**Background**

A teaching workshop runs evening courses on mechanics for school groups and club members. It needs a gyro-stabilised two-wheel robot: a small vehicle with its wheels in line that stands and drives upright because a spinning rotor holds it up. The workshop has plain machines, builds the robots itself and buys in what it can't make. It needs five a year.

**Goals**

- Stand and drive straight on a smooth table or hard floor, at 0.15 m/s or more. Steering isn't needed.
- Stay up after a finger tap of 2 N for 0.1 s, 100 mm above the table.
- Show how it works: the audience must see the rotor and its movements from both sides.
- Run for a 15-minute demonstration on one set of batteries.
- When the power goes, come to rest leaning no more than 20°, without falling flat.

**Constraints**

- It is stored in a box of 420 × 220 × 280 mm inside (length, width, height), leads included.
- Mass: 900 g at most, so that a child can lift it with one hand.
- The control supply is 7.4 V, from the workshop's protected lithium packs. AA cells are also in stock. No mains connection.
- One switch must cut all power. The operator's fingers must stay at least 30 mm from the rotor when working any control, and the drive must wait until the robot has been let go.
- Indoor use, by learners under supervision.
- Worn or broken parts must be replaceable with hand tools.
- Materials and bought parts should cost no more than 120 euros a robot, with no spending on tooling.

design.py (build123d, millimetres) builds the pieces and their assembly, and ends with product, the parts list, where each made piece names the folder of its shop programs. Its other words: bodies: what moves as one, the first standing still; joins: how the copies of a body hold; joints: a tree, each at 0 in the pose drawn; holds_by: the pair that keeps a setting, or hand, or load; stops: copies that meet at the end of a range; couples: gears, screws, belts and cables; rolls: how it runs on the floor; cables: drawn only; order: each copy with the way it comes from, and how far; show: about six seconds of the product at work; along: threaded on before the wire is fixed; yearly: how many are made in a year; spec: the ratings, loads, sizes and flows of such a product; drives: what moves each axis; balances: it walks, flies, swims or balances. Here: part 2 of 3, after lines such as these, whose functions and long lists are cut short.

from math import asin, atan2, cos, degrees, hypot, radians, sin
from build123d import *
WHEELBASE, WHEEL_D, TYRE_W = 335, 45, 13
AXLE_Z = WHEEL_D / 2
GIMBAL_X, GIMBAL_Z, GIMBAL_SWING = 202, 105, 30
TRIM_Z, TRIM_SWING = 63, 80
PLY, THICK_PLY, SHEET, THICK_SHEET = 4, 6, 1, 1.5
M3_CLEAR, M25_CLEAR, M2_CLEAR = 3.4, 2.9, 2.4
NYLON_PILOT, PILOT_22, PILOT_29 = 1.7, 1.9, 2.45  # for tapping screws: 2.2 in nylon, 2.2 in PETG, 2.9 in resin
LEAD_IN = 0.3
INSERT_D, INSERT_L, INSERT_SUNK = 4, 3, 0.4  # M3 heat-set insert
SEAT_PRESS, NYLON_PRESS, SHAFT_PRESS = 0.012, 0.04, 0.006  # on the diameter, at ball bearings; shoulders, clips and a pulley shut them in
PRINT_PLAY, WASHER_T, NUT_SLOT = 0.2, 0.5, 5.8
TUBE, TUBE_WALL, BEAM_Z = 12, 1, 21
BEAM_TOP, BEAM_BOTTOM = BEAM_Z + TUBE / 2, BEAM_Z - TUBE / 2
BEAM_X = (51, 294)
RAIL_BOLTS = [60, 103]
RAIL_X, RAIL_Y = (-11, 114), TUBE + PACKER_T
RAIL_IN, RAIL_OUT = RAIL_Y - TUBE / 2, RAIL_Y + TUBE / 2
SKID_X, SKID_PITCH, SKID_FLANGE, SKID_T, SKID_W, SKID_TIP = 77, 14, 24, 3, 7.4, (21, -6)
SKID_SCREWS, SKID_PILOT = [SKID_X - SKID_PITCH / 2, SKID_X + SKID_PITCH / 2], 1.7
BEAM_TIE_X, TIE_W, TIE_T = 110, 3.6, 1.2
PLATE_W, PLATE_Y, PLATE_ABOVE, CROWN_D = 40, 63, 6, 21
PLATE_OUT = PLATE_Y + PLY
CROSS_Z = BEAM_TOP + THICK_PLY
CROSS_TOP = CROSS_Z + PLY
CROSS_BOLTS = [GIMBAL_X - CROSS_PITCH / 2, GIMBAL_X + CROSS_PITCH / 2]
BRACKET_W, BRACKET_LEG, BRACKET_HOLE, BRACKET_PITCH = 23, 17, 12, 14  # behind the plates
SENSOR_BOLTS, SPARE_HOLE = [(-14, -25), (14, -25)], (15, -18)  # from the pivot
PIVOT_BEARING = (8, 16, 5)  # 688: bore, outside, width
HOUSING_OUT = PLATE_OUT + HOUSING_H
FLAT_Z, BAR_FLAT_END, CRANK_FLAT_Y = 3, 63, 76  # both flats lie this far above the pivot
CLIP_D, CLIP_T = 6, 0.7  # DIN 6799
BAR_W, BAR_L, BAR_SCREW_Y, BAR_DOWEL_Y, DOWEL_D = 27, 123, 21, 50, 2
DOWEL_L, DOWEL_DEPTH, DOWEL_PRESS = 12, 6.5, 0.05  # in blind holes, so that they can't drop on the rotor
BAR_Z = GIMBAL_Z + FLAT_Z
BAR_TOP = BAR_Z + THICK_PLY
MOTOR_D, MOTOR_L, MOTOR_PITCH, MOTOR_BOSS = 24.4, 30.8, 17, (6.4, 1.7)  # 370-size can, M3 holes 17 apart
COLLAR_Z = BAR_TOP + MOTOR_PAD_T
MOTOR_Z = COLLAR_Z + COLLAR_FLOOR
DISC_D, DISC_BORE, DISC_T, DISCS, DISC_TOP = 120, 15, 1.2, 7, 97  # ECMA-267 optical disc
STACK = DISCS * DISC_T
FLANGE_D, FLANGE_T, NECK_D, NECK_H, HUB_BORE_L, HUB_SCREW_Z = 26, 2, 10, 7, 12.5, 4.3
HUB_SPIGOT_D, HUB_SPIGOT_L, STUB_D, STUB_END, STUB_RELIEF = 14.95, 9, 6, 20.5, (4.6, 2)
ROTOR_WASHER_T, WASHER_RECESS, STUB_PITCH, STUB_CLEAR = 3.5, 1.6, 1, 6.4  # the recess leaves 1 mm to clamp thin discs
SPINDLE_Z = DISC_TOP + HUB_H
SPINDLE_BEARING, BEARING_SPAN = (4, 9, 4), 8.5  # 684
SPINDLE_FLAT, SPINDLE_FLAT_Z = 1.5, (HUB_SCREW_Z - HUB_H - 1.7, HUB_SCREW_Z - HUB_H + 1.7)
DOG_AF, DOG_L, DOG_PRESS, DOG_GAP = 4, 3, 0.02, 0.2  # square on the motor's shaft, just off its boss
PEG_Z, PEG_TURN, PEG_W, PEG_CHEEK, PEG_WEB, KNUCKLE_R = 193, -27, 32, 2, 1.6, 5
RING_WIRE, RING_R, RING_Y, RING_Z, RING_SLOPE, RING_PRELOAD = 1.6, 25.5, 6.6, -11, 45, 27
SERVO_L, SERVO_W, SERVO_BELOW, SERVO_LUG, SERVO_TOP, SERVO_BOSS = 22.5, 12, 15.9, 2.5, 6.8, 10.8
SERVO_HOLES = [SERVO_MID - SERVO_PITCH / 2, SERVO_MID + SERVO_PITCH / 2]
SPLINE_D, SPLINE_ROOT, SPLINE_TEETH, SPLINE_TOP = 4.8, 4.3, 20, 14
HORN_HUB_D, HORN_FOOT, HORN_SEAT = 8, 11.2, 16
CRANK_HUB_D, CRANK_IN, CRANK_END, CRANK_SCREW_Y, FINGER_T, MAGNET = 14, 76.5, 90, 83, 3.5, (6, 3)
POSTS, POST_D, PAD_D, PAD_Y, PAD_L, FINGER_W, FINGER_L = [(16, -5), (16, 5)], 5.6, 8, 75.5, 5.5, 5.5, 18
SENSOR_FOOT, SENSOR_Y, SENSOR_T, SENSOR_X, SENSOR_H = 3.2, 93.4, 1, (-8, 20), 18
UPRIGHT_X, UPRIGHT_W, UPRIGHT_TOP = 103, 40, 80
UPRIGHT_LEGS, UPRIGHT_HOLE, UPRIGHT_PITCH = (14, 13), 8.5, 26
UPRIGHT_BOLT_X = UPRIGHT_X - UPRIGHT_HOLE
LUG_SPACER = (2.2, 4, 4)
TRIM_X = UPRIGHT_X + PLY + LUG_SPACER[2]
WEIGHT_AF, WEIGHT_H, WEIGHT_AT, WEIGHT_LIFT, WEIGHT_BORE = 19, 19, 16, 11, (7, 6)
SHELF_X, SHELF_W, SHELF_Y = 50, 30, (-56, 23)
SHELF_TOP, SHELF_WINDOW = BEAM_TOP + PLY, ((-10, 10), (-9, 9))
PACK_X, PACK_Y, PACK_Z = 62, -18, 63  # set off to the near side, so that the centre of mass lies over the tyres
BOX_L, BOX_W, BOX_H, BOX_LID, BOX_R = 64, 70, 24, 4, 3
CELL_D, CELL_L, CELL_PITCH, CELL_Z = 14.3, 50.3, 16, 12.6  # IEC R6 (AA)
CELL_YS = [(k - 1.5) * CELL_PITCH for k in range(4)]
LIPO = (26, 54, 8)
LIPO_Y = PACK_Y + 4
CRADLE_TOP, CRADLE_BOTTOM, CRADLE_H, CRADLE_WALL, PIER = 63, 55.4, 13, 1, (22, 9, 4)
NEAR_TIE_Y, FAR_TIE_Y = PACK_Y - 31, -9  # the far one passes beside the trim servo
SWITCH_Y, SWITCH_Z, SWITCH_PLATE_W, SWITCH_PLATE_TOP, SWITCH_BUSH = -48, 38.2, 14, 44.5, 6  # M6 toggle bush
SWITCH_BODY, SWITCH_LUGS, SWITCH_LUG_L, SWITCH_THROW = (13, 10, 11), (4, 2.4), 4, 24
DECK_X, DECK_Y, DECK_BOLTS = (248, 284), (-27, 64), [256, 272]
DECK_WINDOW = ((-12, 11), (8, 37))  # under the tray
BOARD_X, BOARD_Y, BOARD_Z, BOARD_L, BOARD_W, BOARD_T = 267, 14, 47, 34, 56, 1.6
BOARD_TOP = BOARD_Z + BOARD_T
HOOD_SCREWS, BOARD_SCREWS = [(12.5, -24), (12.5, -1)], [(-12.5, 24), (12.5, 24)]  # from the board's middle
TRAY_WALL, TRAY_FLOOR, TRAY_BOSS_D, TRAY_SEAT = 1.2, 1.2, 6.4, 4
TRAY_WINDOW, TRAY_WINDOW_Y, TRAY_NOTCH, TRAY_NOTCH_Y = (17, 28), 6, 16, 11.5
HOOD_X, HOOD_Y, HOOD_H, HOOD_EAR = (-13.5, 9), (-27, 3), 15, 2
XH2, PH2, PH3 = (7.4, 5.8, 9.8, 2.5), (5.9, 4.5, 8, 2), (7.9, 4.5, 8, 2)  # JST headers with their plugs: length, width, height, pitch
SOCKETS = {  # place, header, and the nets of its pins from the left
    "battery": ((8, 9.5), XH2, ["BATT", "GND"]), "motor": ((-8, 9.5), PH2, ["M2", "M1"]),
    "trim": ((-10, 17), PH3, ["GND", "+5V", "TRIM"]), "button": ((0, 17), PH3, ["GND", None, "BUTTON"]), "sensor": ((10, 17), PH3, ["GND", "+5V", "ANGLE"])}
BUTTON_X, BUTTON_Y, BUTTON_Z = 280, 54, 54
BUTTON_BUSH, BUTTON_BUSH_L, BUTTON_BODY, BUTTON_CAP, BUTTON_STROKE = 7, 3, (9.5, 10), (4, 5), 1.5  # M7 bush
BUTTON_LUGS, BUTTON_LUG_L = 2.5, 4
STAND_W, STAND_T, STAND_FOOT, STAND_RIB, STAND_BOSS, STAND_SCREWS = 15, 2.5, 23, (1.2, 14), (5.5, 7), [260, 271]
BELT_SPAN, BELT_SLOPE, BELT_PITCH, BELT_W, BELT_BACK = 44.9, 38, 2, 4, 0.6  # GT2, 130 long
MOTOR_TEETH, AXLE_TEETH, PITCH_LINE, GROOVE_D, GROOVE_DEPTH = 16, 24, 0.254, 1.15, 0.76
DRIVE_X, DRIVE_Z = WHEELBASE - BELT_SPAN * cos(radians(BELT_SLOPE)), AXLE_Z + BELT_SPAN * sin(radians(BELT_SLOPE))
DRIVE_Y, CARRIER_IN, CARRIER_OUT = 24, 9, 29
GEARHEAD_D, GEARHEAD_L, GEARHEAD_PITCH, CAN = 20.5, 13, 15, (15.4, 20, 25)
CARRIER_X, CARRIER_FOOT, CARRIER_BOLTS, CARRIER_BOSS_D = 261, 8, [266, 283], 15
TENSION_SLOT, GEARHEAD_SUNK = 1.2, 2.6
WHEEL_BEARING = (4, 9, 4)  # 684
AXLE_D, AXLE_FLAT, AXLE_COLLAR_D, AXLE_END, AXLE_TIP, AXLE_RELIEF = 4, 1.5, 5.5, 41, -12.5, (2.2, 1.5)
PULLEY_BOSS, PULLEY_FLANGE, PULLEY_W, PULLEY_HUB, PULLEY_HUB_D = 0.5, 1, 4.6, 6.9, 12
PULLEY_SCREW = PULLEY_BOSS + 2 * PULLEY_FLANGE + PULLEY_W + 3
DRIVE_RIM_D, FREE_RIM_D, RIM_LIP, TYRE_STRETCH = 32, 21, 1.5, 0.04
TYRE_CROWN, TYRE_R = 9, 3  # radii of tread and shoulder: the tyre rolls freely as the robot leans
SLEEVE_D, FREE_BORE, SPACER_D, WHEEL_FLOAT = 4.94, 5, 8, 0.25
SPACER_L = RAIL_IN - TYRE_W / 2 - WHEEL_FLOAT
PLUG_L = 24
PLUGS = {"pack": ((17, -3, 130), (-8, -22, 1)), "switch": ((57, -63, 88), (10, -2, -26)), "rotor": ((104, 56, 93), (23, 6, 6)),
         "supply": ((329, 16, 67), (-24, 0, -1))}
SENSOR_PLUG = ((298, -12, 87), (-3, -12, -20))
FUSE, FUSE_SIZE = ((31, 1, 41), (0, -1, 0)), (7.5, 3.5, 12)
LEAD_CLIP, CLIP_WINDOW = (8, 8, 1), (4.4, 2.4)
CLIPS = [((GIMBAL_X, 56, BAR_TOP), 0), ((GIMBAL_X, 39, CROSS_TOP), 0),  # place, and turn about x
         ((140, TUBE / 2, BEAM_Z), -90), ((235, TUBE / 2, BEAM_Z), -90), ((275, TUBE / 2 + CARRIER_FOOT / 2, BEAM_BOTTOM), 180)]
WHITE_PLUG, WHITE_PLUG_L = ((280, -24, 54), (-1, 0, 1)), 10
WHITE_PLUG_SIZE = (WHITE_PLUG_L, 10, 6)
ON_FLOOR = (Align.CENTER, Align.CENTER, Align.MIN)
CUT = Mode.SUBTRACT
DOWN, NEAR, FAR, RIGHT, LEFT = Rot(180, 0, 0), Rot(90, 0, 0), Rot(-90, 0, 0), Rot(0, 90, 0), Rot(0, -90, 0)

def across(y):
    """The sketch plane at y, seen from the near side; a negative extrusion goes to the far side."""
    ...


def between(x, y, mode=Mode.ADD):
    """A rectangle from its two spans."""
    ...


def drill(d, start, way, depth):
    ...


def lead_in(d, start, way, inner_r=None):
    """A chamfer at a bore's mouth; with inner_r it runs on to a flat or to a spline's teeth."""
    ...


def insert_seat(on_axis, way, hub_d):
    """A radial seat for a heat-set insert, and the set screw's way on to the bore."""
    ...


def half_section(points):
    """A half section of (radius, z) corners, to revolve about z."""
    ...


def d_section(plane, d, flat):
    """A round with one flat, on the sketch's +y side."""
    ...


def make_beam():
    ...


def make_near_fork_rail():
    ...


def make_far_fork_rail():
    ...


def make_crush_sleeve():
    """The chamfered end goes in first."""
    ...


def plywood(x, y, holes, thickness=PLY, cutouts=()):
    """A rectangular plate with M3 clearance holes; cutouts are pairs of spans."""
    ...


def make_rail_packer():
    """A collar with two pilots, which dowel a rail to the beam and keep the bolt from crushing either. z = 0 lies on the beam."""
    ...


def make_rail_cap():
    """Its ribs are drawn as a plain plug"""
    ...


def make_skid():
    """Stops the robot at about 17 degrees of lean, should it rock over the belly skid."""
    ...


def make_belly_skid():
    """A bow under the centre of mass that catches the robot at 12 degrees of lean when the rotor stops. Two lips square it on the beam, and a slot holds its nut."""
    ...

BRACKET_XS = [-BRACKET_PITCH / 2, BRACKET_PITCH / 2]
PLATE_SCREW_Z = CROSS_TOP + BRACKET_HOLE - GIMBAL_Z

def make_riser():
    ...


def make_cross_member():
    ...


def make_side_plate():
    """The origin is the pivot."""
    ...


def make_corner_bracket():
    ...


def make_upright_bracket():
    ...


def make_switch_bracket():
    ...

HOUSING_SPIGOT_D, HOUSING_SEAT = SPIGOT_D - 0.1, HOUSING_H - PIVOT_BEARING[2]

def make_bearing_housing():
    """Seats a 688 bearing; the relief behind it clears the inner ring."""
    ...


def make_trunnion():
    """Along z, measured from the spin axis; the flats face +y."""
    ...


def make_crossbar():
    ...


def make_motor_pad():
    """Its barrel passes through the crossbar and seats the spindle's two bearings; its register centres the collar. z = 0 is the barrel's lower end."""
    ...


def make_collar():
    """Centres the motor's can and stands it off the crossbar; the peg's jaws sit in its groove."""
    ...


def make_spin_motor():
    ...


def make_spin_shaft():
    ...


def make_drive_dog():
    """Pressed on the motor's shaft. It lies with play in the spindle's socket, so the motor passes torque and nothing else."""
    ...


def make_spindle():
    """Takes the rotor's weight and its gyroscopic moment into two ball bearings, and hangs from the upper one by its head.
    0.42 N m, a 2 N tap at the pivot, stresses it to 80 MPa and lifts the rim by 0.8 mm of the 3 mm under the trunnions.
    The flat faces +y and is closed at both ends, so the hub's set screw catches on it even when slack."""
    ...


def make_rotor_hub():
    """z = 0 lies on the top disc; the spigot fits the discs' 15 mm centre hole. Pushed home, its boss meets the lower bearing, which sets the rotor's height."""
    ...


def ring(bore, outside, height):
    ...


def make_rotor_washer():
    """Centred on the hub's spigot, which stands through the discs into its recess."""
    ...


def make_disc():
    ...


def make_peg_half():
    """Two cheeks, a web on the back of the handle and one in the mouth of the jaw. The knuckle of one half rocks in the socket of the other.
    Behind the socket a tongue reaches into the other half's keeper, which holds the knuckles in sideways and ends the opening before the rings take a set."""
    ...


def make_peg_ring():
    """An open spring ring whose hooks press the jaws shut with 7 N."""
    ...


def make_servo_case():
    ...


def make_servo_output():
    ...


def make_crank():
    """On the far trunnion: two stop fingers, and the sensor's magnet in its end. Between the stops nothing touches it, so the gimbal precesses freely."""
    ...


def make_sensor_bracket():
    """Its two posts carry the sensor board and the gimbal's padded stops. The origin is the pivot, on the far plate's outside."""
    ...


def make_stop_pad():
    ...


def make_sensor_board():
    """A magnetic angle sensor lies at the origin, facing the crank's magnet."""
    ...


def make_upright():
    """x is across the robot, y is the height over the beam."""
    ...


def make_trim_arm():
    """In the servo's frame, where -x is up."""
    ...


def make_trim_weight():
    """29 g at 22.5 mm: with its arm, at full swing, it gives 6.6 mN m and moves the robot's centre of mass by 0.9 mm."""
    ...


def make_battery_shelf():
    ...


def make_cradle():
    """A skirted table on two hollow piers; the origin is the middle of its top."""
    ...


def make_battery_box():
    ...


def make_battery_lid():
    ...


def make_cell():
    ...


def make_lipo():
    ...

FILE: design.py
def cable_tie(corners, head, tail):
    """A band drawn tight round corners (x, z, radius); its head and cut tail stand at head."""
    with BuildSketch() as bundle:
        for x, z, r in corners:
            with Locations((x, z)):
                Circle(r)
        make_hull()
    with BuildPart() as tie:
        with BuildSketch():
            add(offset(bundle.sketch, TIE_T, mode=Mode.PRIVATE))
            with Locations(Pos(*head[:2]) * Rot(0, 0, head[2])):
                between((0, 4), (-2.2, 2.2))
                between((0, 4 + tail), (-TIE_T / 2, TIE_T / 2))
            add(bundle.sketch, mode=CUT)
        extrude(amount=TIE_W / 2, both=True)
    return tie.part


def pack_corners():
    x = BOX_L / 2 - BOX_R
    return [(s * x, z, BOX_R) for s in (-1, 1) for z in (BOX_R, BOX_H - BOX_R)] + [(s * (CRADLE_BOTTOM / 2 - 0.05), 0.1 - CRADLE_H, 0.12) for s in (-1, 1)]


def make_near_tie():
    return cable_tie(pack_corners(), (BOX_L / 2 + 1.4, BOX_H - 1, -80), 30)


def make_far_tie():
    lipo = [(s * (LIPO[0] / 2 - 2), BOX_H + LIPO[2] - 2, 2) for s in (-1, 1)]
    return cable_tie(pack_corners() + lipo, (BOX_L / 2 - 3, BOX_H, 80), 14)


def make_beam_tie():
    return cable_tie([(s * (RAIL_OUT - 0.05), t * (TUBE / 2 - 0.05), 0.08) for s in (-1, 1) for t in (-1, 1)], (0.4 - RAIL_OUT, 0.4 - TUBE / 2, 235), 3)


def make_switch():
    """z = 0 is the front of the panel."""
    with BuildPart() as switch:
        with BuildSketch(Plane.XY.offset(-SHEET)):
            Rectangle(*SWITCH_BODY[:2])
        extrude(amount=-SWITCH_BODY[2])
        with BuildSketch(Plane.XY.offset(-SHEET - SWITCH_BODY[2])), GridLocations(2 * SWITCH_LUGS[0], 2 * SWITCH_LUGS[1], 2, 2):
            Rectangle(0.8, 2)
        extrude(amount=-SWITCH_LUG_L)
        with Locations((0, 0, -SHEET)):
            Cylinder(SWITCH_BUSH / 2, 5, align=ON_FLOOR)
        drill(4.2, (0, 0, 2), (0, 0, 1), 2)
        with Locations((0, 0, 2)):
            Sphere(2.03, mode=CUT)
    return switch.part


def make_switch_lever():
    with BuildPart() as lever:
        Sphere(2)
        Cone(1.1, 1.4, 8, align=ON_FLOOR)
    return lever.part


def make_rotor_fuse():
    with BuildPart() as fuse:
        with BuildSketch():
            SlotOverall(*FUSE_SIZE[:2])
        extrude(amount=FUSE_SIZE[2])
    return fuse.part


def make_lead_clip():
    """A self-adhesive saddle; the leads pass along x."""
    with BuildPart() as clip:
        Box(*LEAD_CLIP, align=ON_FLOOR)
        with BuildSketch(Plane.YZ), Locations((0, LEAD_CLIP[2] + CLIP_WINDOW[1] / 2)):
            RectangleRounded(CLIP_WINDOW[0] + 1.6, CLIP_WINDOW[1] + 1.6, 1)
            Rectangle(*CLIP_WINDOW, mode=CUT)
        extrude(amount=LEAD_CLIP[0] / 4, both=True)
    return clip.part


def inline_plug(length, width, height):
    """A mated pair along z, drawn as one body"""
    with BuildPart() as plug:
        with BuildSketch():
            RectangleRounded(width, height, 0.6)
        extrude(amount=0.6 * length)
        with BuildSketch():
            RectangleRounded(width - 1.2, height - 1.2, 0.4)
        extrude(amount=length)
    return plug.part


def make_white_plug():
    """Its shroud is ribbed."""
    with BuildPart() as plug:
        add(inline_plug(*WHITE_PLUG_SIZE))
        with Locations((0, 0, 0.3 * WHITE_PLUG_L)), GridLocations(2.5, WHITE_PLUG_SIZE[2], 3, 2):
            Box(0.6, 0.8, 0.6 * WHITE_PLUG_L, mode=CUT)
    return plug.part


# ================================================================ controller
def make_deck():
    with BuildPart() as deck:
        add(plywood([x - BOARD_X for x in DECK_X], DECK_Y, [(x - BOARD_X, 0) for x in DECK_BOLTS], cutouts=[DECK_WINDOW]))
        with Locations(*[(x - BOARD_X, BUTTON_Y) for x in STAND_SCREWS]):
            Hole(M2_CLEAR / 2)
    return deck.part


def make_board_tray():
    height = BOARD_Z - SHELF_TOP
    with BuildPart() as tray:
        with BuildSketch():
            RectangleRounded(BOARD_L - 2, BOARD_W - 2, 3)
        extrude(amount=height)
        with BuildSketch(Plane.XY.offset(TRAY_FLOOR)):
            RectangleRounded(BOARD_L - 2 - 2 * TRAY_WALL, BOARD_W - 2 - 2 * TRAY_WALL, 2)
            with Locations(*HOOD_SCREWS, *BOARD_SCREWS):
                Circle(TRAY_BOSS_D / 2, mode=CUT)
        extrude(amount=height, mode=CUT)
        with BuildSketch(), Locations((0, TRAY_WINDOW_Y)):
            RectangleRounded(*TRAY_WINDOW, 3)
        extrude(amount=TRAY_FLOOR, mode=CUT)
        with BuildSketch(Plane.XY.offset(TRAY_SEAT)):  # the far end is open between the bosses, for air
            with Locations((0, TRAY_NOTCH_Y)):
                Rectangle(BOARD_L, TRAY_NOTCH)
            with Locations((0, BOARD_W / 2)):
                Rectangle(TRAY_NOTCH, TRAY_NOTCH)
        extrude(amount=height, mode=CUT)
        with Locations(*[(x, y, height) for x, y in HOOD_SCREWS + BOARD_SCREWS]):
            Hole(PILOT_22 / 2, 7.5)
        with Locations(*[(x - BOARD_X, -BOARD_Y) for x in DECK_BOLTS]):
            Cylinder(TRAY_BOSS_D / 2 + 0.3, TRAY_SEAT, align=ON_FLOOR)
            Hole(M3_CLEAR / 2)
    return tray.part


def make_controller():
    with BuildPart() as board:
        with BuildSketch():
            RectangleRounded(BOARD_L, BOARD_W, 2)
        extrude(amount=BOARD_T)
        with Locations(*HOOD_SCREWS, *BOARD_SCREWS):
            Hole(M2_CLEAR / 2)
    return board.part


def make_hood():
    """Keeps loose leads off the regulator and capacitor."""
    with BuildPart() as hood:
        with BuildSketch() as outline:
            between(HOOD_X, HOOD_Y)
            fillet(outline.vertices(), 2)
        extrude(amount=HOOD_H)
        chamfer(hood.edges().group_by(Axis.Z)[-1], 0.6)
        with BuildSketch():
            for x, y in HOOD_SCREWS:
                with Locations((x - 2, y)):
                    SlotCenterToCenter(4, 6)
        extrude(amount=HOOD_EAR)
        with BuildSketch():
            add(offset(outline.sketch, -TRAY_WALL, mode=Mode.PRIVATE))
        extrude(amount=HOOD_H - TRAY_WALL, mode=CUT)
        with Locations(*HOOD_SCREWS):
            Hole(M2_CLEAR / 2)
        with Locations((HOOD_X[1], sum(HOOD_Y) / 2, HOOD_H / 2)), GridLocations(0, 4, 1, 4):  # vents
            Box(2 * TRAY_WALL + 1, 1.6, 7, mode=CUT)
    return hood.part


def make_button_stand():
    """The origin is the button's axis, on the face that takes its nut."""
    floor, (rib, reach) = SHELF_TOP - BUTTON_Z, STAND_RIB
    with BuildPart() as stand:
        with BuildSketch(Plane.YZ):
            between((-STAND_W / 2, STAND_W / 2), (floor, 0))
            Circle(STAND_W / 2)
            Circle(BUTTON_BUSH / 2 + PRINT_PLAY, mode=CUT)
        extrude(amount=-STAND_T)
        with BuildSketch(Plane.XY.offset(floor)):
            between((-STAND_FOOT, 0), (-STAND_W / 2, STAND_W / 2))
        extrude(amount=STAND_T)
        with Locations(*[(x - BUTTON_X, 0, floor) for x in STAND_SCREWS]):
            Cylinder(STAND_BOSS[0] / 2, STAND_BOSS[1], align=ON_FLOOR)
            Cylinder(NYLON_PILOT / 2, STAND_BOSS[1], align=ON_FLOOR, mode=CUT)
        for y in (-STAND_W / 2, STAND_W / 2 - rib):
            with BuildSketch(across(y)):
                Polygon((-STAND_T, 0), (-STAND_T - reach, floor + STAND_T), (-STAND_T, floor + STAND_T), align=None)
            extrude(amount=-rib)
    return stand.part


def make_start_button():
    """z = 0 is the front of the panel."""
    with BuildPart() as button:
        with BuildSketch(Plane.XY.offset(-STAND_T)):
            Circle(BUTTON_BODY[0] / 2)
        extrude(amount=-BUTTON_BODY[1])
        with BuildSketch(Plane.XY.offset(-STAND_T - BUTTON_BODY[1])), GridLocations(0, 2 * BUTTON_LUGS, 1, 2):
            Rectangle(2, 0.5)
        extrude(amount=-BUTTON_LUG_L)
        with Locations((0, 0, -STAND_T)):
            Cylinder(BUTTON_BUSH / 2, STAND_T + BUTTON_BUSH_L, align=ON_FLOOR)
        drill(BUTTON_CAP[0] + 0.06, (0, 0, BUTTON_BUSH_L), (0, 0, -1), BUTTON_CAP[1] + BUTTON_STROKE)
    return button.part


def socket(size):
    """A shrouded header with its keyed plug in it, drawn as one body"""
    with BuildPart() as pair:
        Box(size[0], size[1], size[2] - 2.4, align=ON_FLOOR)
        Box(size[0] - 1.4, size[1] - 1.4, size[2], align=ON_FLOOR)
    return pair.part


# ================================================================ wheel drive
def pulley_r(teeth):
    """Outside radius of a GT2 pulley."""
    return teeth * BELT_PITCH / radians(360) - PITCH_LINE


def pulley(teeth, outer_flange):
    r, low = pulley_r(teeth), PULLEY_BOSS + PULLEY_FLANGE
    top, bore, flat = low + PULLEY_W + PULLEY_FLANGE, AXLE_D + PRINT_PLAY, AXLE_FLAT + PRINT_PLAY / 2
    rim = [(r + 1.2, low + PULLEY_W), (r + 1.2, top)] if outer_flange else [(r - GROOVE_DEPTH, top)]
    with BuildPart() as wheel:
        revolve(half_section([(0, 0), (AXLE_COLLAR_D / 2, 0), (AXLE_COLLAR_D / 2, PULLEY_BOSS), (r + 1.2, PULLEY_BOSS), (r + 1.2, low), (r, low), (r, low + PULLEY_W),
                              *rim, (PULLEY_HUB_D / 2, top), (PULLEY_HUB_D / 2, top + PULLEY_HUB), (0, top + PULLEY_HUB)]), Axis.Z)
        with BuildSketch(Plane.XY.offset(low)), PolarLocations(r - GROOVE_DEPTH + 1, teeth):
            SlotOverall(2, GROOVE_D)
        extrude(amount=PULLEY_W if outer_flange else PULLEY_W + 0.9 * PULLEY_FLANGE, mode=CUT)
        extrude(d_section(Plane.XY, bore, flat), amount=top + PULLEY_HUB, mode=CUT)
        lead_in(bore, (0, 0, 0), (0, 0, 1), flat)
        insert_seat((0, 0, PULLEY_SCREW), (0, 1, 0), PULLEY_HUB_D)
    return wheel.part


def make_motor_pulley():
    return pulley(MOTOR_TEETH, True)


def make_axle_pulley():
    """Open on the far side, where the belt slides on."""
    return pulley(AXLE_TEETH, False)


def belt_outline(back):
    big, small = pulley_r(AXLE_TEETH) + back, pulley_r(MOTOR_TEETH) + back
    way = Vector(1, 0).rotate(Axis.Z, 90 - degrees(asin((big - small) / BELT_SPAN)))
    with BuildSketch() as outline:
        Circle(big)
        with Locations((BELT_SPAN, 0)):
            Circle(small)
        Polygon((way.X * big, -way.Y * big), (BELT_SPAN + way.X * small, -way.Y * small), (BELT_SPAN + way.X * small, way.Y * small), (way.X * big, way.Y * big), align=None)
    return outline.sketch


def make_belt():
    """Drawn without its teeth"""
    with BuildPart() as belt:
        extrude(belt_outline(BELT_BACK), amount=BELT_W)
        extrude(belt_outline(0), amount=BELT_W, mode=CUT)
    return belt.part


def make_drive_carrier():
    """Bolts to the beam's far side and carries the gearmotor and both axle bearings. The origin is the axle, in the wheel plane."""
    bar = (BEAM_BOTTOM - AXLE_Z, BEAM_TOP - AXLE_Z)
    mx, mz, half = DRIVE_X - WHEELBASE, DRIVE_Z - AXLE_Z, GEARHEAD_D / 2 + 1.5
    seat, width, on_belt = WHEEL_BEARING[1] - NYLON_PRESS, WHEEL_BEARING[2], Pos(mx, mz) * Rot(0, 0, -BELT_SLOPE)
    with BuildPart() as carrier:
        with BuildSketch(Plane.XY.offset(bar[0])) as plan:
            foot = TUBE / 2 + CARRIER_FOOT
            Polygon((CARRIER_X - WHEELBASE, TUBE / 2), (BEAM_X[1] - WHEELBASE, TUBE / 2), (mx + 4, 13), (0, 13), (0, 21), (mx + half, 21), (mx + half, CARRIER_OUT),
                    (mx - half, CARRIER_OUT), (mx - half, foot), (CARRIER_X - WHEELBASE, foot), align=None)
            with Locations((mx - 1, 19)):
                RectangleRounded(14, 7, 2, mode=CUT)
            with Locations((sum(CARRIER_BOLTS) / 2 - WHEELBASE, TUBE / 2 + CARRIER_FOOT / 2)):
                RectangleRounded(10, 4, 1.5, mode=CUT)
        extrude(amount=TUBE)
        with BuildSketch(across(DRIVE_Y)):
            between((mx - half, mx + half), (bar[0], mz))
            with Locations(on_belt):
                Circle(half)
                SlotCenterToCenter(TENSION_SLOT, 7.4, mode=CUT)
            with Locations((mx, (bar[1] + mz - half) / 2 + 1)):
                RectangleRounded(12, 10, 3, mode=CUT)
        extrude(amount=DRIVE_Y - CARRIER_OUT)
        with BuildSketch(across(CARRIER_IN)):
            Circle(CARRIER_BOSS_D / 2)
        extrude(amount=CARRIER_IN - CARRIER_OUT)
        for d, depth in ((M25_CLEAR, CARRIER_OUT - DRIVE_Y), (5, GEARHEAD_SUNK)):  # slotted along the belt, to tension it; a hexagon key passes the pulley
            with BuildSketch(across(CARRIER_OUT)), Locations(on_belt), GridLocations(0, GEARHEAD_PITCH, 1, 2):
                SlotCenterToCenter(TENSION_SLOT, d)
            extrude(amount=depth, mode=CUT)
        drill(seat - 1.6, (0, CARRIER_IN, 0), (0, 1, 0), CARRIER_OUT)
        for y, way in ((CARRIER_IN, (0, 1, 0)), (CARRIER_OUT, (0, -1, 0))):
            drill(seat, (0, y, 0), way, width)
            lead_in(seat, (0, y, 0), way)
        for x in CARRIER_BOLTS:
            drill(M3_CLEAR, (x - WHEELBASE, TUBE / 2, BEAM_Z - AXLE_Z), (0, 1, 0), CARRIER_FOOT)
    return carrier.part


def make_gearmotor():
    """A 130 motor on a 20 mm spur gearhead; z = 0 is its face."""
    back = -GEARHEAD_L - CAN[2]
    with BuildPart() as unit:
        with BuildSketch():
            Circle(GEARHEAD_D / 2)
        extrude(amount=-GEARHEAD_L)
        with BuildSketch(Plane.XY.offset(back)):
            Circle(CAN[1] / 2)
            Rectangle(*CAN[:2], mode=Mode.INTERSECT)
        extrude(amount=CAN[2])
        chamfer(unit.edges().group_by(Axis.Z)[0], 0.5)
        with BuildSketch(Plane.XY.offset(back)):
            Circle(3.1)
            Circle(1, mode=CUT)
            with GridLocations(0, 13, 1, 2):  # solder tags
                Rectangle(2, 0.5)
        extrude(amount=-2)
        Cylinder(3.5, 1.5, align=ON_FLOOR)
        drill(AXLE_D + 0.04, (0, 0, -8), (0, 0, 1), 10)
        for side in (-1, 1):
            drill(2.5, (0, side * GEARHEAD_PITCH / 2, 0), (0, 0, -1), 4.5)
    return unit.part


def make_gearmotor_shaft():
    with BuildPart() as shaft:
        with Locations((0, 0, -8)):
            Cylinder(AXLE_D / 2, 11, align=ON_FLOOR)
        extrude(d_section(Plane.XY, AXLE_D, AXLE_FLAT), amount=AXLE_END - DRIVE_Y)
    return shaft.part


AXLE_SEAT = AXLE_RELIEF[1] - TYRE_W / 2


def make_drive_axle():
    """Along z, from the wheel plane to the far side; both flats face +y."""
    r, collar, face, c = (AXLE_D + SHAFT_PRESS) / 2, AXLE_COLLAR_D / 2, TYRE_W / 2, LEAD_IN
    with BuildPart() as axle:
        revolve(half_section([(0, AXLE_TIP), (1.5 - c, AXLE_TIP), (1.5, AXLE_TIP + c), (1.5, -face), (AXLE_RELIEF[0] / 2, -face), (AXLE_RELIEF[0] / 2, AXLE_SEAT),
                              (r - c, AXLE_SEAT), (r, AXLE_SEAT + c), (r, face), (collar, face), (collar, CARRIER_IN), (r, CARRIER_IN),
                              (r, AXLE_END - c), (r - c, AXLE_END), (0, AXLE_END)]), Axis.Z)
        with BuildSketch(Plane.YZ):
            between((AXLE_FLAT, r), (AXLE_SEAT, face - 2))
            between((AXLE_FLAT, r), (CARRIER_OUT, AXLE_END))
        extrude(amount=r, both=True, mode=CUT)
    return axle.part


# ================================================================ wheels
def rim_bed(rim_d):
    """The V-sided bed that keeps the tyre on its hub."""
    r, z = rim_d / 2, TYRE_W / 2
    return [(r, -z), (r, 1 - z), (r - RIM_LIP, 1 + RIM_LIP - z), (r - RIM_LIP, z - 1 - RIM_LIP), (r, z - 1), (r, z)]


def tyre(rim_d):
    with BuildPart() as part:
        with BuildSketch(Plane.XZ) as section:
            Polygon((WHEEL_D / 2, -TYRE_W / 2), (WHEEL_D / 2, TYRE_W / 2), *rim_bed(rim_d * (1 - TYRE_STRETCH))[::-1], align=None)
            with BuildSketch(mode=Mode.INTERSECT):
                with Locations((WHEEL_D / 2 - TYRE_CROWN, 0)):
                    Circle(TYRE_CROWN)
                between((0, WHEEL_D / 2 - TYRE_CROWN), (-TYRE_CROWN, TYRE_CROWN))
            fillet(section.vertices().filter_by_position(Axis.X, WHEEL_D / 2 - TYRE_R, WHEEL_D / 2 - 1), TYRE_R)
        revolve(axis=Axis.Z)
    return part.part


def make_drive_hub():
    """Dished on the near side (-z)."""
    r, z = DRIVE_RIM_D / 2, TYRE_W / 2
    with BuildPart() as hub:
        revolve(half_section([(0, -z), (4, -z), (5, 2.5 - z), (r - 3.5, 2.5 - z), (r - 2, -z), *rim_bed(DRIVE_RIM_D), (0, z)]), Axis.Z)
        extrude(d_section(Plane.XY.offset(-z), AXLE_D + PRINT_PLAY, AXLE_FLAT + PRINT_PLAY / 2), amount=TYRE_W, mode=CUT)
        drill(AXLE_D + PRINT_PLAY, (0, 0, z), (0, 0, -1), 2.5)
        lead_in(AXLE_D + PRINT_PLAY, (0, 0, z), (0, 0, -1))
        with Locations(Pos(0, 0, z - 2.5) * DOWN):  # ramp on to the flat
            Cone((AXLE_D + PRINT_PLAY) / 2, AXLE_FLAT, AXLE_D / 2 - AXLE_FLAT, align=ON_FLOOR, mode=CUT)
    return hub.part


def make_free_hub():
    r, z = FREE_RIM_D / 2, TYRE_W / 2
    with BuildPart() as hub:
        revolve(half_section([(FREE_BORE / 2, -z), (4.2, -z), (5, 2 - z), (r - 3, 2 - z), (r - 1.5, -z), *rim_bed(FREE_RIM_D), (FREE_BORE / 2, z)]), Axis.Z)
    return hub.part


def make_axle_sleeve():
    """The bolt clamps it between the rails, so the wheel stays free."""
    with BuildPart() as sleeve:
        add(ring(3.2, SLEEVE_D, 2 * RAIL_IN))
        chamfer(sleeve.edges().filter_by(GeomType.CIRCLE).group_by(SortBy.RADIUS)[-1], 0.2)
    return sleeve.part


def make_wheel_spacer():
    return ring(FREE_BORE, SPACER_D, SPACER_L)


# ================================================================ standard parts
PAN_HEADS = {2: (4, 1.6), 2.2: (4.2, 1.8), 2.9: (5.5, 2.4), 3: (5.6, 2.4)}
CAP_HEADS = {2.5: (4.5, 2), 3: (5.5, 2.5)}
LONGEST_PAN = 30


def pan_screw(d, length, pointed=False):
    head, height = PAN_HEADS[d]
    tip = [(0.2, -length), (d / 2, 0.8 * d - length)] if pointed else [(0.38 * d, -length), (d / 2, 0.12 * d - length)]
    with BuildPart() as screw:
        revolve(half_section([(0, -length), *tip, (d / 2, 0), (head / 2, 0), (head / 2, 0.45 * height), (0.42 * head, 0.8 * height), (0.29 * head, height), (0, height)]), Axis.Z)
        with BuildSketch(Plane.XY.offset(height)):
            Rectangle(0.5 * head, 0.12 * head)
            Rectangle(0.12 * head, 0.5 * head)
        extrude(amount=-0.55 * height, mode=CUT)
    return screw.part


def cap_screw(d, length):
    head, key = CAP_HEADS[d]
    with BuildPart() as screw:
        revolve(half_section([(0, -length), (0.38 * d, -length), (d / 2, 0.12 * d - length), (d / 2, 0), (head / 2, 0), (head / 2, 0.9 * d), (0.455 * head, d), (0, d)]), Axis.Z)
        with BuildSketch(Plane.XY.offset(d)):
            RegularPolygon(key / 2, 6, major_radius=False)
        extrude(amount=-0.55 * d, mode=CUT)
    return screw.part


def make_insert():
    with BuildPart() as insert:
        with BuildSketch():
            Circle(INSERT_D / 2)
            Circle(1.5, mode=CUT)
        extrude(amount=-INSERT_L)
    return insert.part


def set_screw(length):
    with BuildPart() as screw:
        revolve(half_section([(0, -length), (1.15, -length), (1.5, 0.36 - length), (1.5, 0), (0, 0)]), Axis.Z)
        with BuildSketch():
            RegularPolygon(0.75, 6, major_radius=False)
        extrude(amount=-1.2, mode=CUT)
    return screw.part


def hex_nut(d, flats, height, insert=0.0):
    with BuildPart() as nut:
        with BuildSketch():
            RegularPolygon(flats / 2, 6, major_radius=False)
        extrude(amount=height)
        c = 0.06 * flats
        revolve(half_section([(0, 0), (flats / 2, 0), (0.58 * flats, c), (0.58 * flats, height - c), (flats / 2, height), (0, height)]), Axis.Z, mode=Mode.INTERSECT)
        if insert:
            with Locations((0, 0, height)):
                Cone(0.47 * flats, 0.4 * flats, insert, align=ON_FLOOR)
        Hole(d / 2)
    return nut.part


def pin(d, length):
    with BuildPart() as part:
        Cylinder(d / 2, length, align=ON_FLOOR)
        chamfer(part.edges().filter_by(GeomType.CIRCLE), 0.2)
    return part.part


def outer_ring(size, inner_d):
    with BuildPart() as part:
        add(ring(inner_d + 0.1, size[1], size[2]))
        chamfer(part.edges().filter_by(GeomType.CIRCLE).group_by(SortBy.RADIUS)[-1], LEAD_IN)
    return part.part


def make_clip():
    with BuildPart() as clip:
        with BuildSketch():
            Circle(6)
            Circle(CLIP_D / 2, mode=CUT)
            Polygon((0, -2.6), (2, -2.6), (6, -4), (6, 4), (2, 2.6), (0, 2.6), align=None, mode=CUT)
        extrude(amount=CLIP_T)
    return clip.part


# ================================================================ places
def pointing(start, way):
    return Plane(start, z_dir=way).location


PIVOT = Pos(GIMBAL_X, 0, GIMBAL_Z)
SIDES = [PIVOT, PIVOT * Rot(0, 0, 180)]  # near, far
PEG = Pos(GIMBAL_X, 0, PEG_Z) * Rot(0, 0, PEG_TURN)
PEG_SIDES = [PEG, PEG * Rot(0, 0, 180)]
SPIN_MOTOR = Pos(GIMBAL_X, 0, MOTOR_Z)
SPINDLE = Pos(GIMBAL_X, 0, SPINDLE_Z)
BUTTON = Pos(BUTTON_X, BUTTON_Y, BUTTON_Z)
TRIM_SERVO = Pos(TRIM_X, 0, TRIM_Z) * RIGHT
WEIGHT = Pos(TRIM_X + WEIGHT_AT, 0, TRIM_Z + WEIGHT_LIFT)
PACK = Pos(PACK_X, PACK_Y, PACK_Z)
SWITCH = Pos(SHELF_X, SWITCH_Y, SWITCH_Z) * NEAR
BOARD = Pos(BOARD_X, BOARD_Y, BOARD_TOP)
AXLE = Pos(WHEELBASE, 0, AXLE_Z) * FAR * Rot(0, 0, 180)
GEARMOTOR = Pos(DRIVE_X, DRIVE_Y, DRIVE_Z) * FAR * Rot(0, 0, 180)
GEARHEAD = GEARMOTOR * Rot(0, 0, BELT_SLOPE)
FREE_AXLE = Pos(0, 0, AXLE_Z) * FAR
PULLEYS = [GEARMOTOR * Pos(0, 0, CARRIER_OUT - DRIVE_Y), AXLE * Pos(0, 0, CARRIER_OUT)]
SKIDS = [Pos(SKID_X, 0, BEAM_Z) * Rot(0, 0, a) * Pos(0, -RAIL_OUT, 0) for a in (0, 180)]  # near, far
SADDLES = [Pos(*at) * Rot(turn, 0, 0) for at, turn in CLIPS]

# M3 screws with lock nuts: (what they hold, length, the place of the head, grip)
BOLTS = [
    *[("rails", 50, Pos(x, -RAIL_OUT, BEAM_Z) * NEAR, 2 * RAIL_OUT) for x in RAIL_BOLTS],
    *[("carrier", 25, Pos(x, TUBE / 2 + CARRIER_FOOT, BEAM_Z) * FAR, TUBE + CARRIER_FOOT) for x in CARRIER_BOLTS],
    *[("deck", 25, Pos(x, 0, SHELF_TOP + TRAY_SEAT), TRAY_SEAT + PLY + TUBE) for x in DECK_BOLTS],
    *[("cross member", 30, Pos(x, 0, CROSS_TOP), CROSS_TOP - BEAM_BOTTOM + skid) for x, skid in zip(CROSS_BOLTS, (SKID_T, 0))],
    *[("brackets", 10, side * Pos(0, BRACKET_HOLE - PLATE_Y, CROSS_TOP + THICK_SHEET - GIMBAL_Z), PLY + THICK_SHEET) for side in SIDES],
    *[("plates", 10, side * Pos(x, -PLATE_OUT, PLATE_SCREW_Z) * NEAR, PLY + THICK_SHEET) for side in SIDES for x in BRACKET_XS],
    *[("sensor", 12, PIVOT * Pos(x, PLATE_Y, z) * NEAR, PLY + SENSOR_FOOT) for x, z in SENSOR_BOLTS],
    *[("upright foot", 20, Pos(UPRIGHT_BOLT_X, s * RAIL_Y, BEAM_TOP + SHEET), SHEET + TUBE) for s in (-1, 1)],
    *[("upright", 10, Pos(UPRIGHT_X + PLY, s * UPRIGHT_PITCH / 2, BEAM_TOP + UPRIGHT_HOLE) * RIGHT, PLY + SHEET) for s in (-1, 1)],
    *[("cradle", 25, Pos(SHELF_X, s * RAIL_Y, SHELF_TOP + PIER[2]), PIER[2] + PLY + TUBE) for s in (-1, 1)],
]
HEADS = {length: [head for _, size, head, _ in BOLTS if size == length] for length in (10, 12, 20, 25, 30, 50)}
# crush sleeves, each from the inside of the wall that it stands on
SLEEVES = [(holds, head * Pos(0, 0, TUBE_WALL - grip)) for holds, _, head, grip in BOLTS if holds in ("carrier", "deck", "upright foot", "cradle")]
SLEEVES += [("cross member", Pos(x, 0, BEAM_BOTTOM + TUBE_WALL)) for x in CROSS_BOLTS]
SLEEVES += [("free axle", FREE_AXLE * way * Pos(0, 0, RAIL_IN + TUBE_WALL)) for way in (DOWN, Rot())]

if __name__ == "__main__":
    crush_sleeve, packer, rail_cap, skid = make_crush_sleeve(), make_rail_packer(), make_rail_cap(), make_skid()
    plate, bracket, housing, trunnion, clip = make_side_plate(), make_corner_bracket(), make_bearing_housing(), make_trunnion(), make_clip()
    peg_half, peg_ring, disc, cell, pad, spacer = make_peg_half(), make_peg_ring(), make_disc(), make_cell(), make_stop_pad(), make_wheel_spacer()
    red_plug, signal_socket = inline_plug(PLUG_L, 6.4, 4.4), socket(PH3)
    pivot_outer, pivot_inner = outer_ring(PIVOT_BEARING, 10.6), ring(PIVOT_BEARING[0], 10.6, PIVOT_BEARING[2])
    wheel_outer, wheel_inner = outer_ring(WHEEL_BEARING, 5.6), ring(WHEEL_BEARING[0], 5.6, WHEEL_BEARING[2])
    spindle_outer, spindle_inner = outer_ring(SPINDLE_BEARING, 5.6), ring(SPINDLE_BEARING[0], 5.6, SPINDLE_BEARING[2])
    m3 = {length: cap_screw(3, length) if length > LONGEST_PAN else pan_screw(3, length) for length in (*HEADS, 14)}

    lock_nut, m2_nut, washer, dowel = hex_nut(3, 5.5, 2.4, 1.6), hex_nut(2, 4, 1.6, 0.6), ring(3.2, 7, WASHER_T), pin(DOWEL_D, DOWEL_L)
    lug_screw, gearhead_screw = pan_screw(2, 14), cap_screw(2.5, 6)
    tapper, long_tapper = pan_screw(2.2, 6.5, True), pan_screw(2.2, 9.5, True)
    short_grub, grub, insert, lead_clip, lug_spacer = set_screw(3), set_screw(4), make_insert(), make_lead_clip(), ring(*LUG_SPACER)
    wheel_seats = [CARRIER_IN, CARRIER_OUT - WHEEL_BEARING[2]]

    assembly = Compound(children=[
        Pos(0, 0, BEAM_Z) * make_beam(),  # Beam-1
        Pos(0, -RAIL_Y, BEAM_Z) * make_near_fork_rail(),  # Near fork rail-1
        Pos(0, RAIL_Y, BEAM_Z) * make_far_fork_rail(),  # Far fork rail-1
        *[at * crush_sleeve for _, at in SLEEVES],  # Crush sleeve
        *[Pos(x, 0, BEAM_Z) * way * Pos(0, 0, TUBE / 2) * packer for way in (NEAR, FAR) for x in RAIL_BOLTS],  # Rail packer
        *[Pos(x, s * RAIL_Y, BEAM_Z) * way * rail_cap for x, way in zip(RAIL_X, (LEFT, RIGHT)) for s in (-1, 1)],  # Rail cap
        *[Pos(x, 0, BEAM_Z) * way * rail_cap for x, way in zip(BEAM_X, (LEFT, RIGHT))],  # Rail cap
        *[at * skid for at in SKIDS],  # Skid
        *[at * Pos(x - SKID_X, -SKID_T, 0) * NEAR * tapper for at in SKIDS for x in SKID_SCREWS],  # Skid screw
        Pos(CROSS_BOLTS[0], 0, BEAM_BOTTOM) * make_belly_skid(),  # Belly skid-1
        Plane.YZ.location * Pos(0, BEAM_Z, BEAM_TIE_X) * make_beam_tie(),  # Beam tie-1
        FREE_AXLE * make_free_hub(),  # Free hub-1
        FREE_AXLE * tyre(FREE_RIM_D),  # Free tyre-1
        FREE_AXLE * Pos(0, 0, -RAIL_IN) * make_axle_sleeve(),  # Axle sleeve-1
        *[FREE_AXLE * Pos(0, 0, z) * spacer for z in (-RAIL_IN, RAIL_IN - SPACER_L)],  # Wheel spacer
        *[FREE_AXLE * way * Pos(0, 0, RAIL_OUT) * washer for way in (DOWN, Rot())],  # Fork washer
        FREE_AXLE * Pos(0, 0, RAIL_OUT + WASHER_T) * m3[50],  # Axle bolt-1
        *[at * DOWN * Pos(0, 0, face + WASHER_T) * lock_nut for at, face in ((FREE_AXLE, RAIL_OUT), (AXLE, TYRE_W / 2))],  # Axle nut
        Pos(WHEELBASE, 0, AXLE_Z) * make_drive_carrier(),  # Drive carrier-1
        *[AXLE * Pos(0, 0, z) * wheel_outer for z in wheel_seats],  # Axle bearing outer
        *[AXLE * Pos(0, 0, z) * wheel_inner for z in wheel_seats],  # Axle bearing inner
        AXLE * make_drive_axle(),  # Drive axle-1
        AXLE * make_drive_hub(),  # Drive hub-1
        AXLE * tyre(DRIVE_RIM_D),  # Drive tyre-1
        AXLE * Pos(0, 0, -TYRE_W / 2) * DOWN * washer,  # Axle washer-1
        GEARHEAD * make_gearmotor(),  # Gearmotor-1
        GEARMOTOR * make_gearmotor_shaft(),  # Gearmotor shaft-1
        *[GEARHEAD * Pos(0, s * GEARHEAD_PITCH / 2, CARRIER_OUT - DRIVE_Y - GEARHEAD_SUNK) * gearhead_screw for s in (-1, 1)],  # Gearmotor screw
        PULLEYS[0] * make_motor_pulley(),  # Motor pulley-1
        PULLEYS[1] * make_axle_pulley(),  # Axle pulley-1
        *[at * Pos(0, PULLEY_HUB_D / 2 - INSERT_SUNK, PULLEY_SCREW) * FAR * insert for at in PULLEYS],  # Insert
        *[at * Pos(0, AXLE_FLAT + 4, PULLEY_SCREW) * FAR * grub for at in PULLEYS],  # Set screw
        PULLEYS[1] * Pos(0, 0, PULLEY_BOSS + PULLEY_FLANGE + (PULLEY_W - BELT_W) / 2) * Rot(0, 0, BELT_SLOPE) * make_belt(),  # Belt-1
        Pos(GIMBAL_X, 0, BEAM_TOP) * make_riser(),  # Riser-1
        Pos(GIMBAL_X, 0, CROSS_Z) * make_cross_member(),  # Cross member-1
        *[side * Pos(0, -PLATE_Y, CROSS_TOP - GIMBAL_Z) * Rot(0, 0, 90) * bracket for side in SIDES],  # Corner bracket
        *[side * NEAR * Pos(0, 0, PLATE_Y) * plate for side in SIDES],  # Side plate
        *[side * NEAR * Pos(0, 0, PLATE_OUT) * housing for side in SIDES],  # Bearing housing
        *[side * NEAR * Pos(0, 0, PLATE_OUT + HOUSING_SEAT) * pivot_outer for side in SIDES],  # Pivot bearing outer
        *[side * NEAR * Pos(0, 0, PLATE_OUT + HOUSING_SEAT) * pivot_inner for side in SIDES],  # Pivot bearing inner
        *[side * NEAR * trunnion for side in SIDES],  # Trunnion
        *[side * NEAR * Pos(0, 0, HOUSING_OUT + 0.02) * Rot(0, 0, -90) * clip for side in SIDES],  # Circlip
        Pos(GIMBAL_X, 0, BAR_Z) * make_crossbar(),  # Crossbar-1
        *[Pos(GIMBAL_X, s * BAR_DOWEL_Y, BAR_Z - DOWEL_DEPTH) * dowel for s in (-1, 1)],  # Dowel
        *[Pos(GIMBAL_X, s * BAR_SCREW_Y, BAR_TOP) * washer for s in (-1, 1)],  # Crossbar washer
        *[Pos(GIMBAL_X, s * BAR_SCREW_Y, BAR_TOP + WASHER_T) * m3[14] for s in (-1, 1)],  # Trunnion screw
        SPINDLE * make_motor_pad(),  # Motor pad-1
        *[SPINDLE * Pos(0, 0, z) * spindle_outer for z in (0, BEARING_SPAN)],  # Spindle bearing outer
        *[SPINDLE * Pos(0, 0, z) * spindle_inner for z in (0, BEARING_SPAN)],  # Spindle bearing inner
        SPINDLE * Rot(0, 0, -90) * make_spindle(),  # Spindle-1
        Pos(GIMBAL_X, 0, COLLAR_Z) * make_collar(),  # Collar-1
        SPIN_MOTOR * make_spin_motor(),  # Spin motor-1
        SPIN_MOTOR * make_spin_shaft(),  # Spin shaft-1
        SPIN_MOTOR * Pos(0, 0, -MOTOR_BOSS[1] - DOG_GAP - DOG_L) * make_drive_dog(),  # Drive dog-1
        *[Pos(GIMBAL_X, s * MOTOR_PITCH / 2, BAR_Z) * DOWN * m3[20] for s in (-1, 1)],  # Motor screw
        Pos(GIMBAL_X, 0, DISC_TOP) * make_rotor_hub(),  # Rotor hub-1
        Pos(GIMBAL_X + SPINDLE_FLAT + 3, 0, DISC_TOP + HUB_SCREW_Z) * RIGHT * short_grub,  # Hub set screw-1
        Pos(GIMBAL_X, 0, DISC_TOP - DISC_T) * disc,  # Top disc-1
        *[Pos(GIMBAL_X, 0, DISC_TOP - k * DISC_T) * disc for k in range(2, DISCS + 1)],  # Disc
        Pos(GIMBAL_X, 0, DISC_TOP - STACK - ROTOR_WASHER_T) * make_rotor_washer(),  # Rotor washer-1
        Pos(GIMBAL_X, 0, DISC_TOP - STACK - ROTOR_WASHER_T) * DOWN * hex_nut(STUB_D, 10, 5.2, 1.8),  # Rotor nut-1
        *[side * peg_half for side in PEG_SIDES],  # Peg half
        *[side * Pos(0, -RING_Y, 0) * peg_ring for side in PEG_SIDES],  # Peg ring
        PIVOT * make_crank(),  # Crank-1
        PIVOT * Pos(0, CRANK_SCREW_Y, CRANK_HUB_D / 2 - INSERT_SUNK) * insert,  # Insert-3
        PIVOT * Pos(0, CRANK_SCREW_Y, FLAT_Z + 4) * grub,  # Set screw-3
        PIVOT * Pos(0, CRANK_END, 0) * NEAR * pin(*MAGNET),  # Magnet-1
        PIVOT * Pos(0, PLATE_OUT, 0) * make_sensor_bracket(),  # Sensor bracket-1
        *[PIVOT * Pos(x, PAD_Y, z) * FAR * pad for x, z in POSTS],  # Stop pad
        PIVOT * Pos(0, SENSOR_Y + SENSOR_T, 0) * NEAR * make_sensor_board(),  # Sensor board-1
        *[PIVOT * Pos(x, SENSOR_Y + SENSOR_T, z) * FAR * tapper for x, z in POSTS],  # Tapping screw
        BUTTON * make_button_stand(),  # Button stand-1
        *[Pos(x, BUTTON_Y, BEAM_TOP) * DOWN * long_tapper for x in STAND_SCREWS],  # Stand screw
        BUTTON * RIGHT * make_start_button(),  # Start button-1
        BUTTON * RIGHT * Pos(0, 0, BUTTON_BUSH_L - BUTTON_CAP[1]) * pin(BUTTON_CAP[0], 2 * BUTTON_CAP[1]),  # Button cap-1
        BUTTON * RIGHT * hex_nut(BUTTON_BUSH, 10, 1.8),  # Button nut-1
        Pos(BOARD_X, 0, BEAM_TOP) * make_deck(),  # Deck-1
        Pos(BOARD_X, BOARD_Y, SHELF_TOP) * make_board_tray(),  # Board tray-1
        Pos(BOARD_X, BOARD_Y, BOARD_Z) * make_controller(),  # Controller-1
        BOARD * Pos(*SOCKETS["battery"][0]) * socket(XH2),  # Power socket-1
        BOARD * Pos(*SOCKETS["motor"][0]) * socket(PH2),  # Motor socket-1
        *[BOARD * Pos(*at) * signal_socket for at, header, _ in SOCKETS.values() if header == PH3],  # Signal socket
        BOARD * make_hood(),  # Hood-1
        *[BOARD * Pos(x, y, HOOD_EAR) * long_tapper for x, y in HOOD_SCREWS],  # Hood screw
        *[BOARD * Pos(*at) * tapper for at in BOARD_SCREWS],  # Tapping screw
        Plane.YZ.location * Pos(0, BEAM_TOP, UPRIGHT_X) * make_upright(),  # Upright-1
        Pos(UPRIGHT_X, 0, BEAM_TOP) * Rot(0, 0, 180) * make_upright_bracket(),  # Upright bracket-1
        TRIM_SERVO * make_servo_case(),  # Trim servo-1
        TRIM_SERVO * make_servo_output(),  # Trim servo output-1
        *[TRIM_SERVO * Pos(x, 0, SERVO_LUG) * lug_screw for x in SERVO_HOLES],  # Lug screw
        *[TRIM_SERVO * Pos(x, 0, 0) * DOWN * lug_spacer for x in SERVO_HOLES],  # Lug spacer
        *[TRIM_SERVO * Pos(x, 0, -PLY - LUG_SPACER[2]) * DOWN * m2_nut for x in SERVO_HOLES],  # Lug nut
        TRIM_SERVO * make_trim_arm(),  # Trim arm-1
        TRIM_SERVO * Pos(0, 0, HORN_SEAT) * pan_screw(2, 6),  # Horn screw-1
        WEIGHT * make_trim_weight(),  # Trim weight-1
        WEIGHT * Pos(0, 0, WEIGHT_H - WEIGHT_BORE[1]) * pan_screw(2.9, 9.5, True),  # Weight screw-1
        Pos(SHELF_X, 0, BEAM_TOP) * make_battery_shelf(),  # Battery shelf-1
        Pos(SHELF_X, SWITCH_Y, SHELF_TOP) * Rot(0, 0, 90) * make_switch_bracket(),  # Switch bracket-1
        SWITCH * make_switch(),  # Main switch-1
        SWITCH * Pos(0, 0, 2) * Rot(0, SWITCH_THROW / 2, 0) * make_switch_lever(),  # Switch lever-1
        SWITCH * hex_nut(SWITCH_BUSH, 8, 1.6),  # Switch nut-1
        PACK * make_cradle(),  # Cradle-1
        PACK * make_battery_box(),  # Battery box-1
        *[PACK * Pos(0, y, CELL_Z) * way * Pos(0, 0, -CELL_L / 2) * cell for y, way in zip(CELL_YS, (RIGHT, LEFT) * 2)],  # Cell
        PACK * Pos(0, 0, BOX_H - BOX_LID) * make_battery_lid(),  # Battery lid-1
        Pos(PACK_X, LIPO_Y, PACK_Z + BOX_H) * make_lipo(),  # Lithium pack-1
        Pos(PACK_X, NEAR_TIE_Y, PACK_Z) * NEAR * make_near_tie(),  # Near tie-1
        Pos(PACK_X, FAR_TIE_Y, PACK_Z) * NEAR * make_far_tie(),  # Far tie-1
        *[pointing(*plug) * red_plug for plug in PLUGS.values()],  # Red plug
        pointing(*SENSOR_PLUG) * inline_plug(PLUG_L, 7.6, 4.4),  # Sensor plug-1
        pointing(*FUSE) * make_rotor_fuse(),  # Rotor fuse-1
        *[at * lead_clip for at in SADDLES],  # Lead clip
        pointing(*WHITE_PLUG) * Rot(0, 0, 90) * make_white_plug(),  # White plug-1
        *[head * m3[10] for head in HEADS[10]],  # Screw M3x10
        *[head * m3[12] for head in HEADS[12]],  # Screw M3x12
        *[head * m3[20] for head in HEADS[20]],  # Screw M3x20
        *[head * m3[25] for head in HEADS[25]],  # Screw M3x25
        *[head * m3[30] for head in HEADS[30]],  # Screw M3x30
        *[head * m3[50] for head in HEADS[50]],  # Screw M3x50
        *[head * Pos(0, 0, -grip) * DOWN * lock_nut for _, _, head, grip in BOLTS],  # Nut
    ])


# ================================================================ product
def made(name, material, finish, **more):
    return {name: {"folder": name.lower().replace(" ", "_"), "material": material, "finish": finish, **more}}


def thread(d, pitch, start, end, male=False):
    return {"male": male, "d": d, "pitch": pitch, "from": list(start), "to": list(end)}


ALU, ACETAL = "aluminium 6061-T6", "acetal (POM)"
BLACK, PINK, WHITE = "black plastic", "#e6c6d0 plastic", "white plastic"
SPIN_UNIT, DRIVE_UNIT = "DC motor 370, 6 V 0.6 A 4000 rpm, plain shaft 2 x 10.5, with suppression capacitor", "geared DC motor 20GA-130, 1:78, 7.4 V 130 rpm, 0.9 A stall"
TRIM_UNIT, BUTTON_UNIT = "micro servo 9 g, 5 V, 0.18 N m, 180 degrees, black case", "push button, momentary, M7 bush, 1 A"
SWITCH_UNIT, BOX_UNIT = "miniature toggle switch, 2 poles, 6 A", "battery box 4 x AA, 6 V, with lid and spring contacts"
HORN_THREAD = [thread(2, 0.4, (0, 0, SPLINE_TOP), (0, 0, SPLINE_TOP - 5.5))]

PIECES = {
    **made("Beam", "aluminium 6063-T6", "black anodised"),
    **made("Near fork rail", "aluminium 6063-T6", "black anodised"),
    **made("Far fork rail", "aluminium 6063-T6", "black anodised"),
    **made("Crush sleeve", ALU, "aluminium"),
    **made("Rail packer", ALU, "aluminium"),
    **made("Skid", "PETG", "#38383c plastic"),
    **made("Belly skid", "PETG", "#38383c plastic"),
    **made("Free hub", "PA12", "#55585a plastic"),
    **made("Axle sleeve", "brass C360", "brass"),
    **made("Wheel spacer", ACETAL, BLACK),
    **made("Drive carrier", "PA12", BLACK),
    **made("Drive axle", "stainless steel 303", "stainless steel", threads=[thread(3, 0.5, (0, 0, AXLE_TIP), (0, 0, -TYRE_W / 2), True)]),
    **made("Drive hub", "PETG", "#d8281e plastic"),
    **made("Motor pulley", "PA12", BLACK),
    **made("Axle pulley", "PA12", BLACK),
    **made("Riser", "plywood", "plywood"),
    **made("Cross member", "plywood", "plywood"),
    **made("Corner bracket", "aluminium 5052-H32", "aluminium"),
    **made("Side plate", "plywood", "plywood"),
    **made("Bearing housing", ALU, "grey anodised"),
    **made("Trunnion", ACETAL, "#f0e6c8 plastic"),
    **made("Crossbar", "plywood", "plywood"),
    **made("Motor pad", ALU, "aluminium"),
    **made("Spindle", "stainless steel 303", "stainless steel"),
    **made("Drive dog", "brass C360", "brass"),
    **made("Collar", "PETG", "#1478c8 plastic"),
    **made("Rotor hub", ALU, "aluminium", threads=[thread(STUB_D, STUB_PITCH, (0, 0, -STUB_END), (0, 0, -HUB_SPIGOT_L - STUB_RELIEF[1]), True)]),
    **made("Rotor washer", ALU, "aluminium"),
    **made("Peg half", "PA12", PINK),
    **made("Peg ring", "spring steel", "brass", flexible=True),
    **made("Crank", "PA12", BLACK),
    **made("Sensor bracket", "PA12", BLACK),
    **made("Sensor board", "FR4", "green plastic"),
    **made("Button stand", "PA12", "#c8ccd8 plastic"),
    **made("Deck", "plywood", "plywood"),
    **made("Board tray", "PETG", BLACK),
    **made("Controller", "FR4", "green plastic"),
    **made("Hood", "PETG", BLACK),
    **made("Upright", "plywood", "plywood"),
    **made("Upright bracket", "aluminium 5052-H32", "aluminium"),
    **made("Trim arm", "resin", "clear"),
    **made("Trim weight", "free-cutting steel 11SMnPb30", "zinc steel"),
    **made("Battery shelf", "plywood", "plywood"),
    **made("Switch bracket", "aluminium 5052-H32", "aluminium"),
    **made("Cradle", "PA12", WHITE),
    "Spin motor": {"bought": SPIN_UNIT, "material": "steel", "finish": "zinc steel", "grams": 50,
                   "threads": [thread(3, 0.5, (0, s * MOTOR_PITCH / 2, 0), (0, s * MOTOR_PITCH / 2, 4.5)) for s in (-1, 1)]},
    "Spin shaft": {"bought": SPIN_UNIT, "material": "steel", "finish": "steel", "grams": 1.3},
    "Gearmotor": {"bought": DRIVE_UNIT, "material": "steel", "finish": "zinc steel", "grams": 34,
                  "threads": [thread(2.5, 0.45, (0, s * GEARHEAD_PITCH / 2, 0), (0, s * GEARHEAD_PITCH / 2, -4.5)) for s in (-1, 1)]},
    "Gearmotor shaft": {"bought": DRIVE_UNIT, "material": "steel", "finish": "steel", "grams": 2.3},
    "Start button": {"bought": BUTTON_UNIT, "material": "PA6", "finish": "#c8ccdc plastic", "grams": 1.6, "threads": [thread(BUTTON_BUSH, 0.75, (0, 0, -STAND_T), (0, 0, BUTTON_BUSH_L), True)]},
    "Button cap": {"bought": BUTTON_UNIT, "material": "ABS", "finish": "#d83040 plastic", "grams": 0.15},
    "Button nut": {"bought": "panel nut M7x0.75", "material": "brass", "finish": "chrome", "grams": 0.7, "threads": [thread(BUTTON_BUSH, 0.75, (0, 0, 0), (0, 0, 1.8))]},
    "Trim servo": {"bought": TRIM_UNIT, "material": "ABS", "finish": BLACK, "grams": 8.5},
    "Trim servo output": {"bought": TRIM_UNIT, "material": ACETAL, "finish": WHITE, "grams": 0.5, "threads": HORN_THREAD},
    "Main switch": {"bought": SWITCH_UNIT, "material": "steel", "finish": "zinc steel", "grams": 4.5, "threads": [thread(SWITCH_BUSH, 0.75, (0, 0, -SHEET), (0, 0, 4), True)]},
    "Switch lever": {"bought": SWITCH_UNIT, "material": "brass", "finish": "chrome", "grams": 0.5},
    "Switch nut": {"bought": "panel nut M6x0.75", "material": "brass", "finish": "blackened steel", "grams": 0.4, "threads": [thread(SWITCH_BUSH, 0.75, (0, 0, 0), (0, 0, 1.6))]},
    "Battery box": {"bought": BOX_UNIT, "material": "ABS", "finish": BLACK, "grams": 18},
    "Battery lid": {"bought": BOX_UNIT, "material": "ABS", "finish": BLACK, "grams": 6},
    "Cell": {"bought": "CELL AA", "grams": 15},  # FR6, for the motor's starting current
    "Lithium pack": {"bought": "lithium polymer pack 7.4 V 350 mAh with protection board and thermistor", "material": "PVC", "finish": "#e8602c plastic", "grams": 21},
    "Top disc": {"bought": "optical disc 120 x 15 x 1.2, recordable", "material": "PC", "finish": "#6c74d0 plastic", "grams": 16},
    "Disc": {"bought": "optical disc 120 x 15 x 1.2", "material": "PC", "finish": "#2c303c plastic", "grams": 16},
    "Free tyre": {"bought": "model tyre 45 x 13 for a 21 mm rim, sponge rubber", "material": "rubber", "finish": "black rubber", "grams": 7},
    "Drive tyre": {"bought": "model tyre 45 x 13 for a 32 mm rim, sponge rubber", "material": "rubber", "finish": "black rubber", "grams": 5},
    "Belt": {"bought": "toothed belt GT2, 130 x 4", "material": "rubber", "finish": "black rubber", "grams": 0.8},
    "Stop pad": {"bought": "silicone tube 5 x 7.5, cut to 5.5", "material": "silicone", "finish": "black rubber", "grams": 0.2},
    "Rail cap": {"bought": "end cap for 12 x 12 x 1 tube", "material": "HDPE", "finish": BLACK, "grams": 0.5},
    # a 300 tie closes round 250 mm and a 200 tie round 160; the loops are 196, 202 and 116 long
    "Near tie": {"bought": "releasable cable tie 3.6 x 300", "material": "PA6", "finish": WHITE, "grams": 1.1, "flexible": True},
    "Far tie": {"bought": "releasable cable tie 3.6 x 300", "material": "PA6", "finish": WHITE, "grams": 1.1, "flexible": True},
    "Beam tie": {"bought": "cable tie 3.6 x 200", "material": "PA6", "finish": "#2878e0 plastic", "grams": 0.6, "flexible": True},
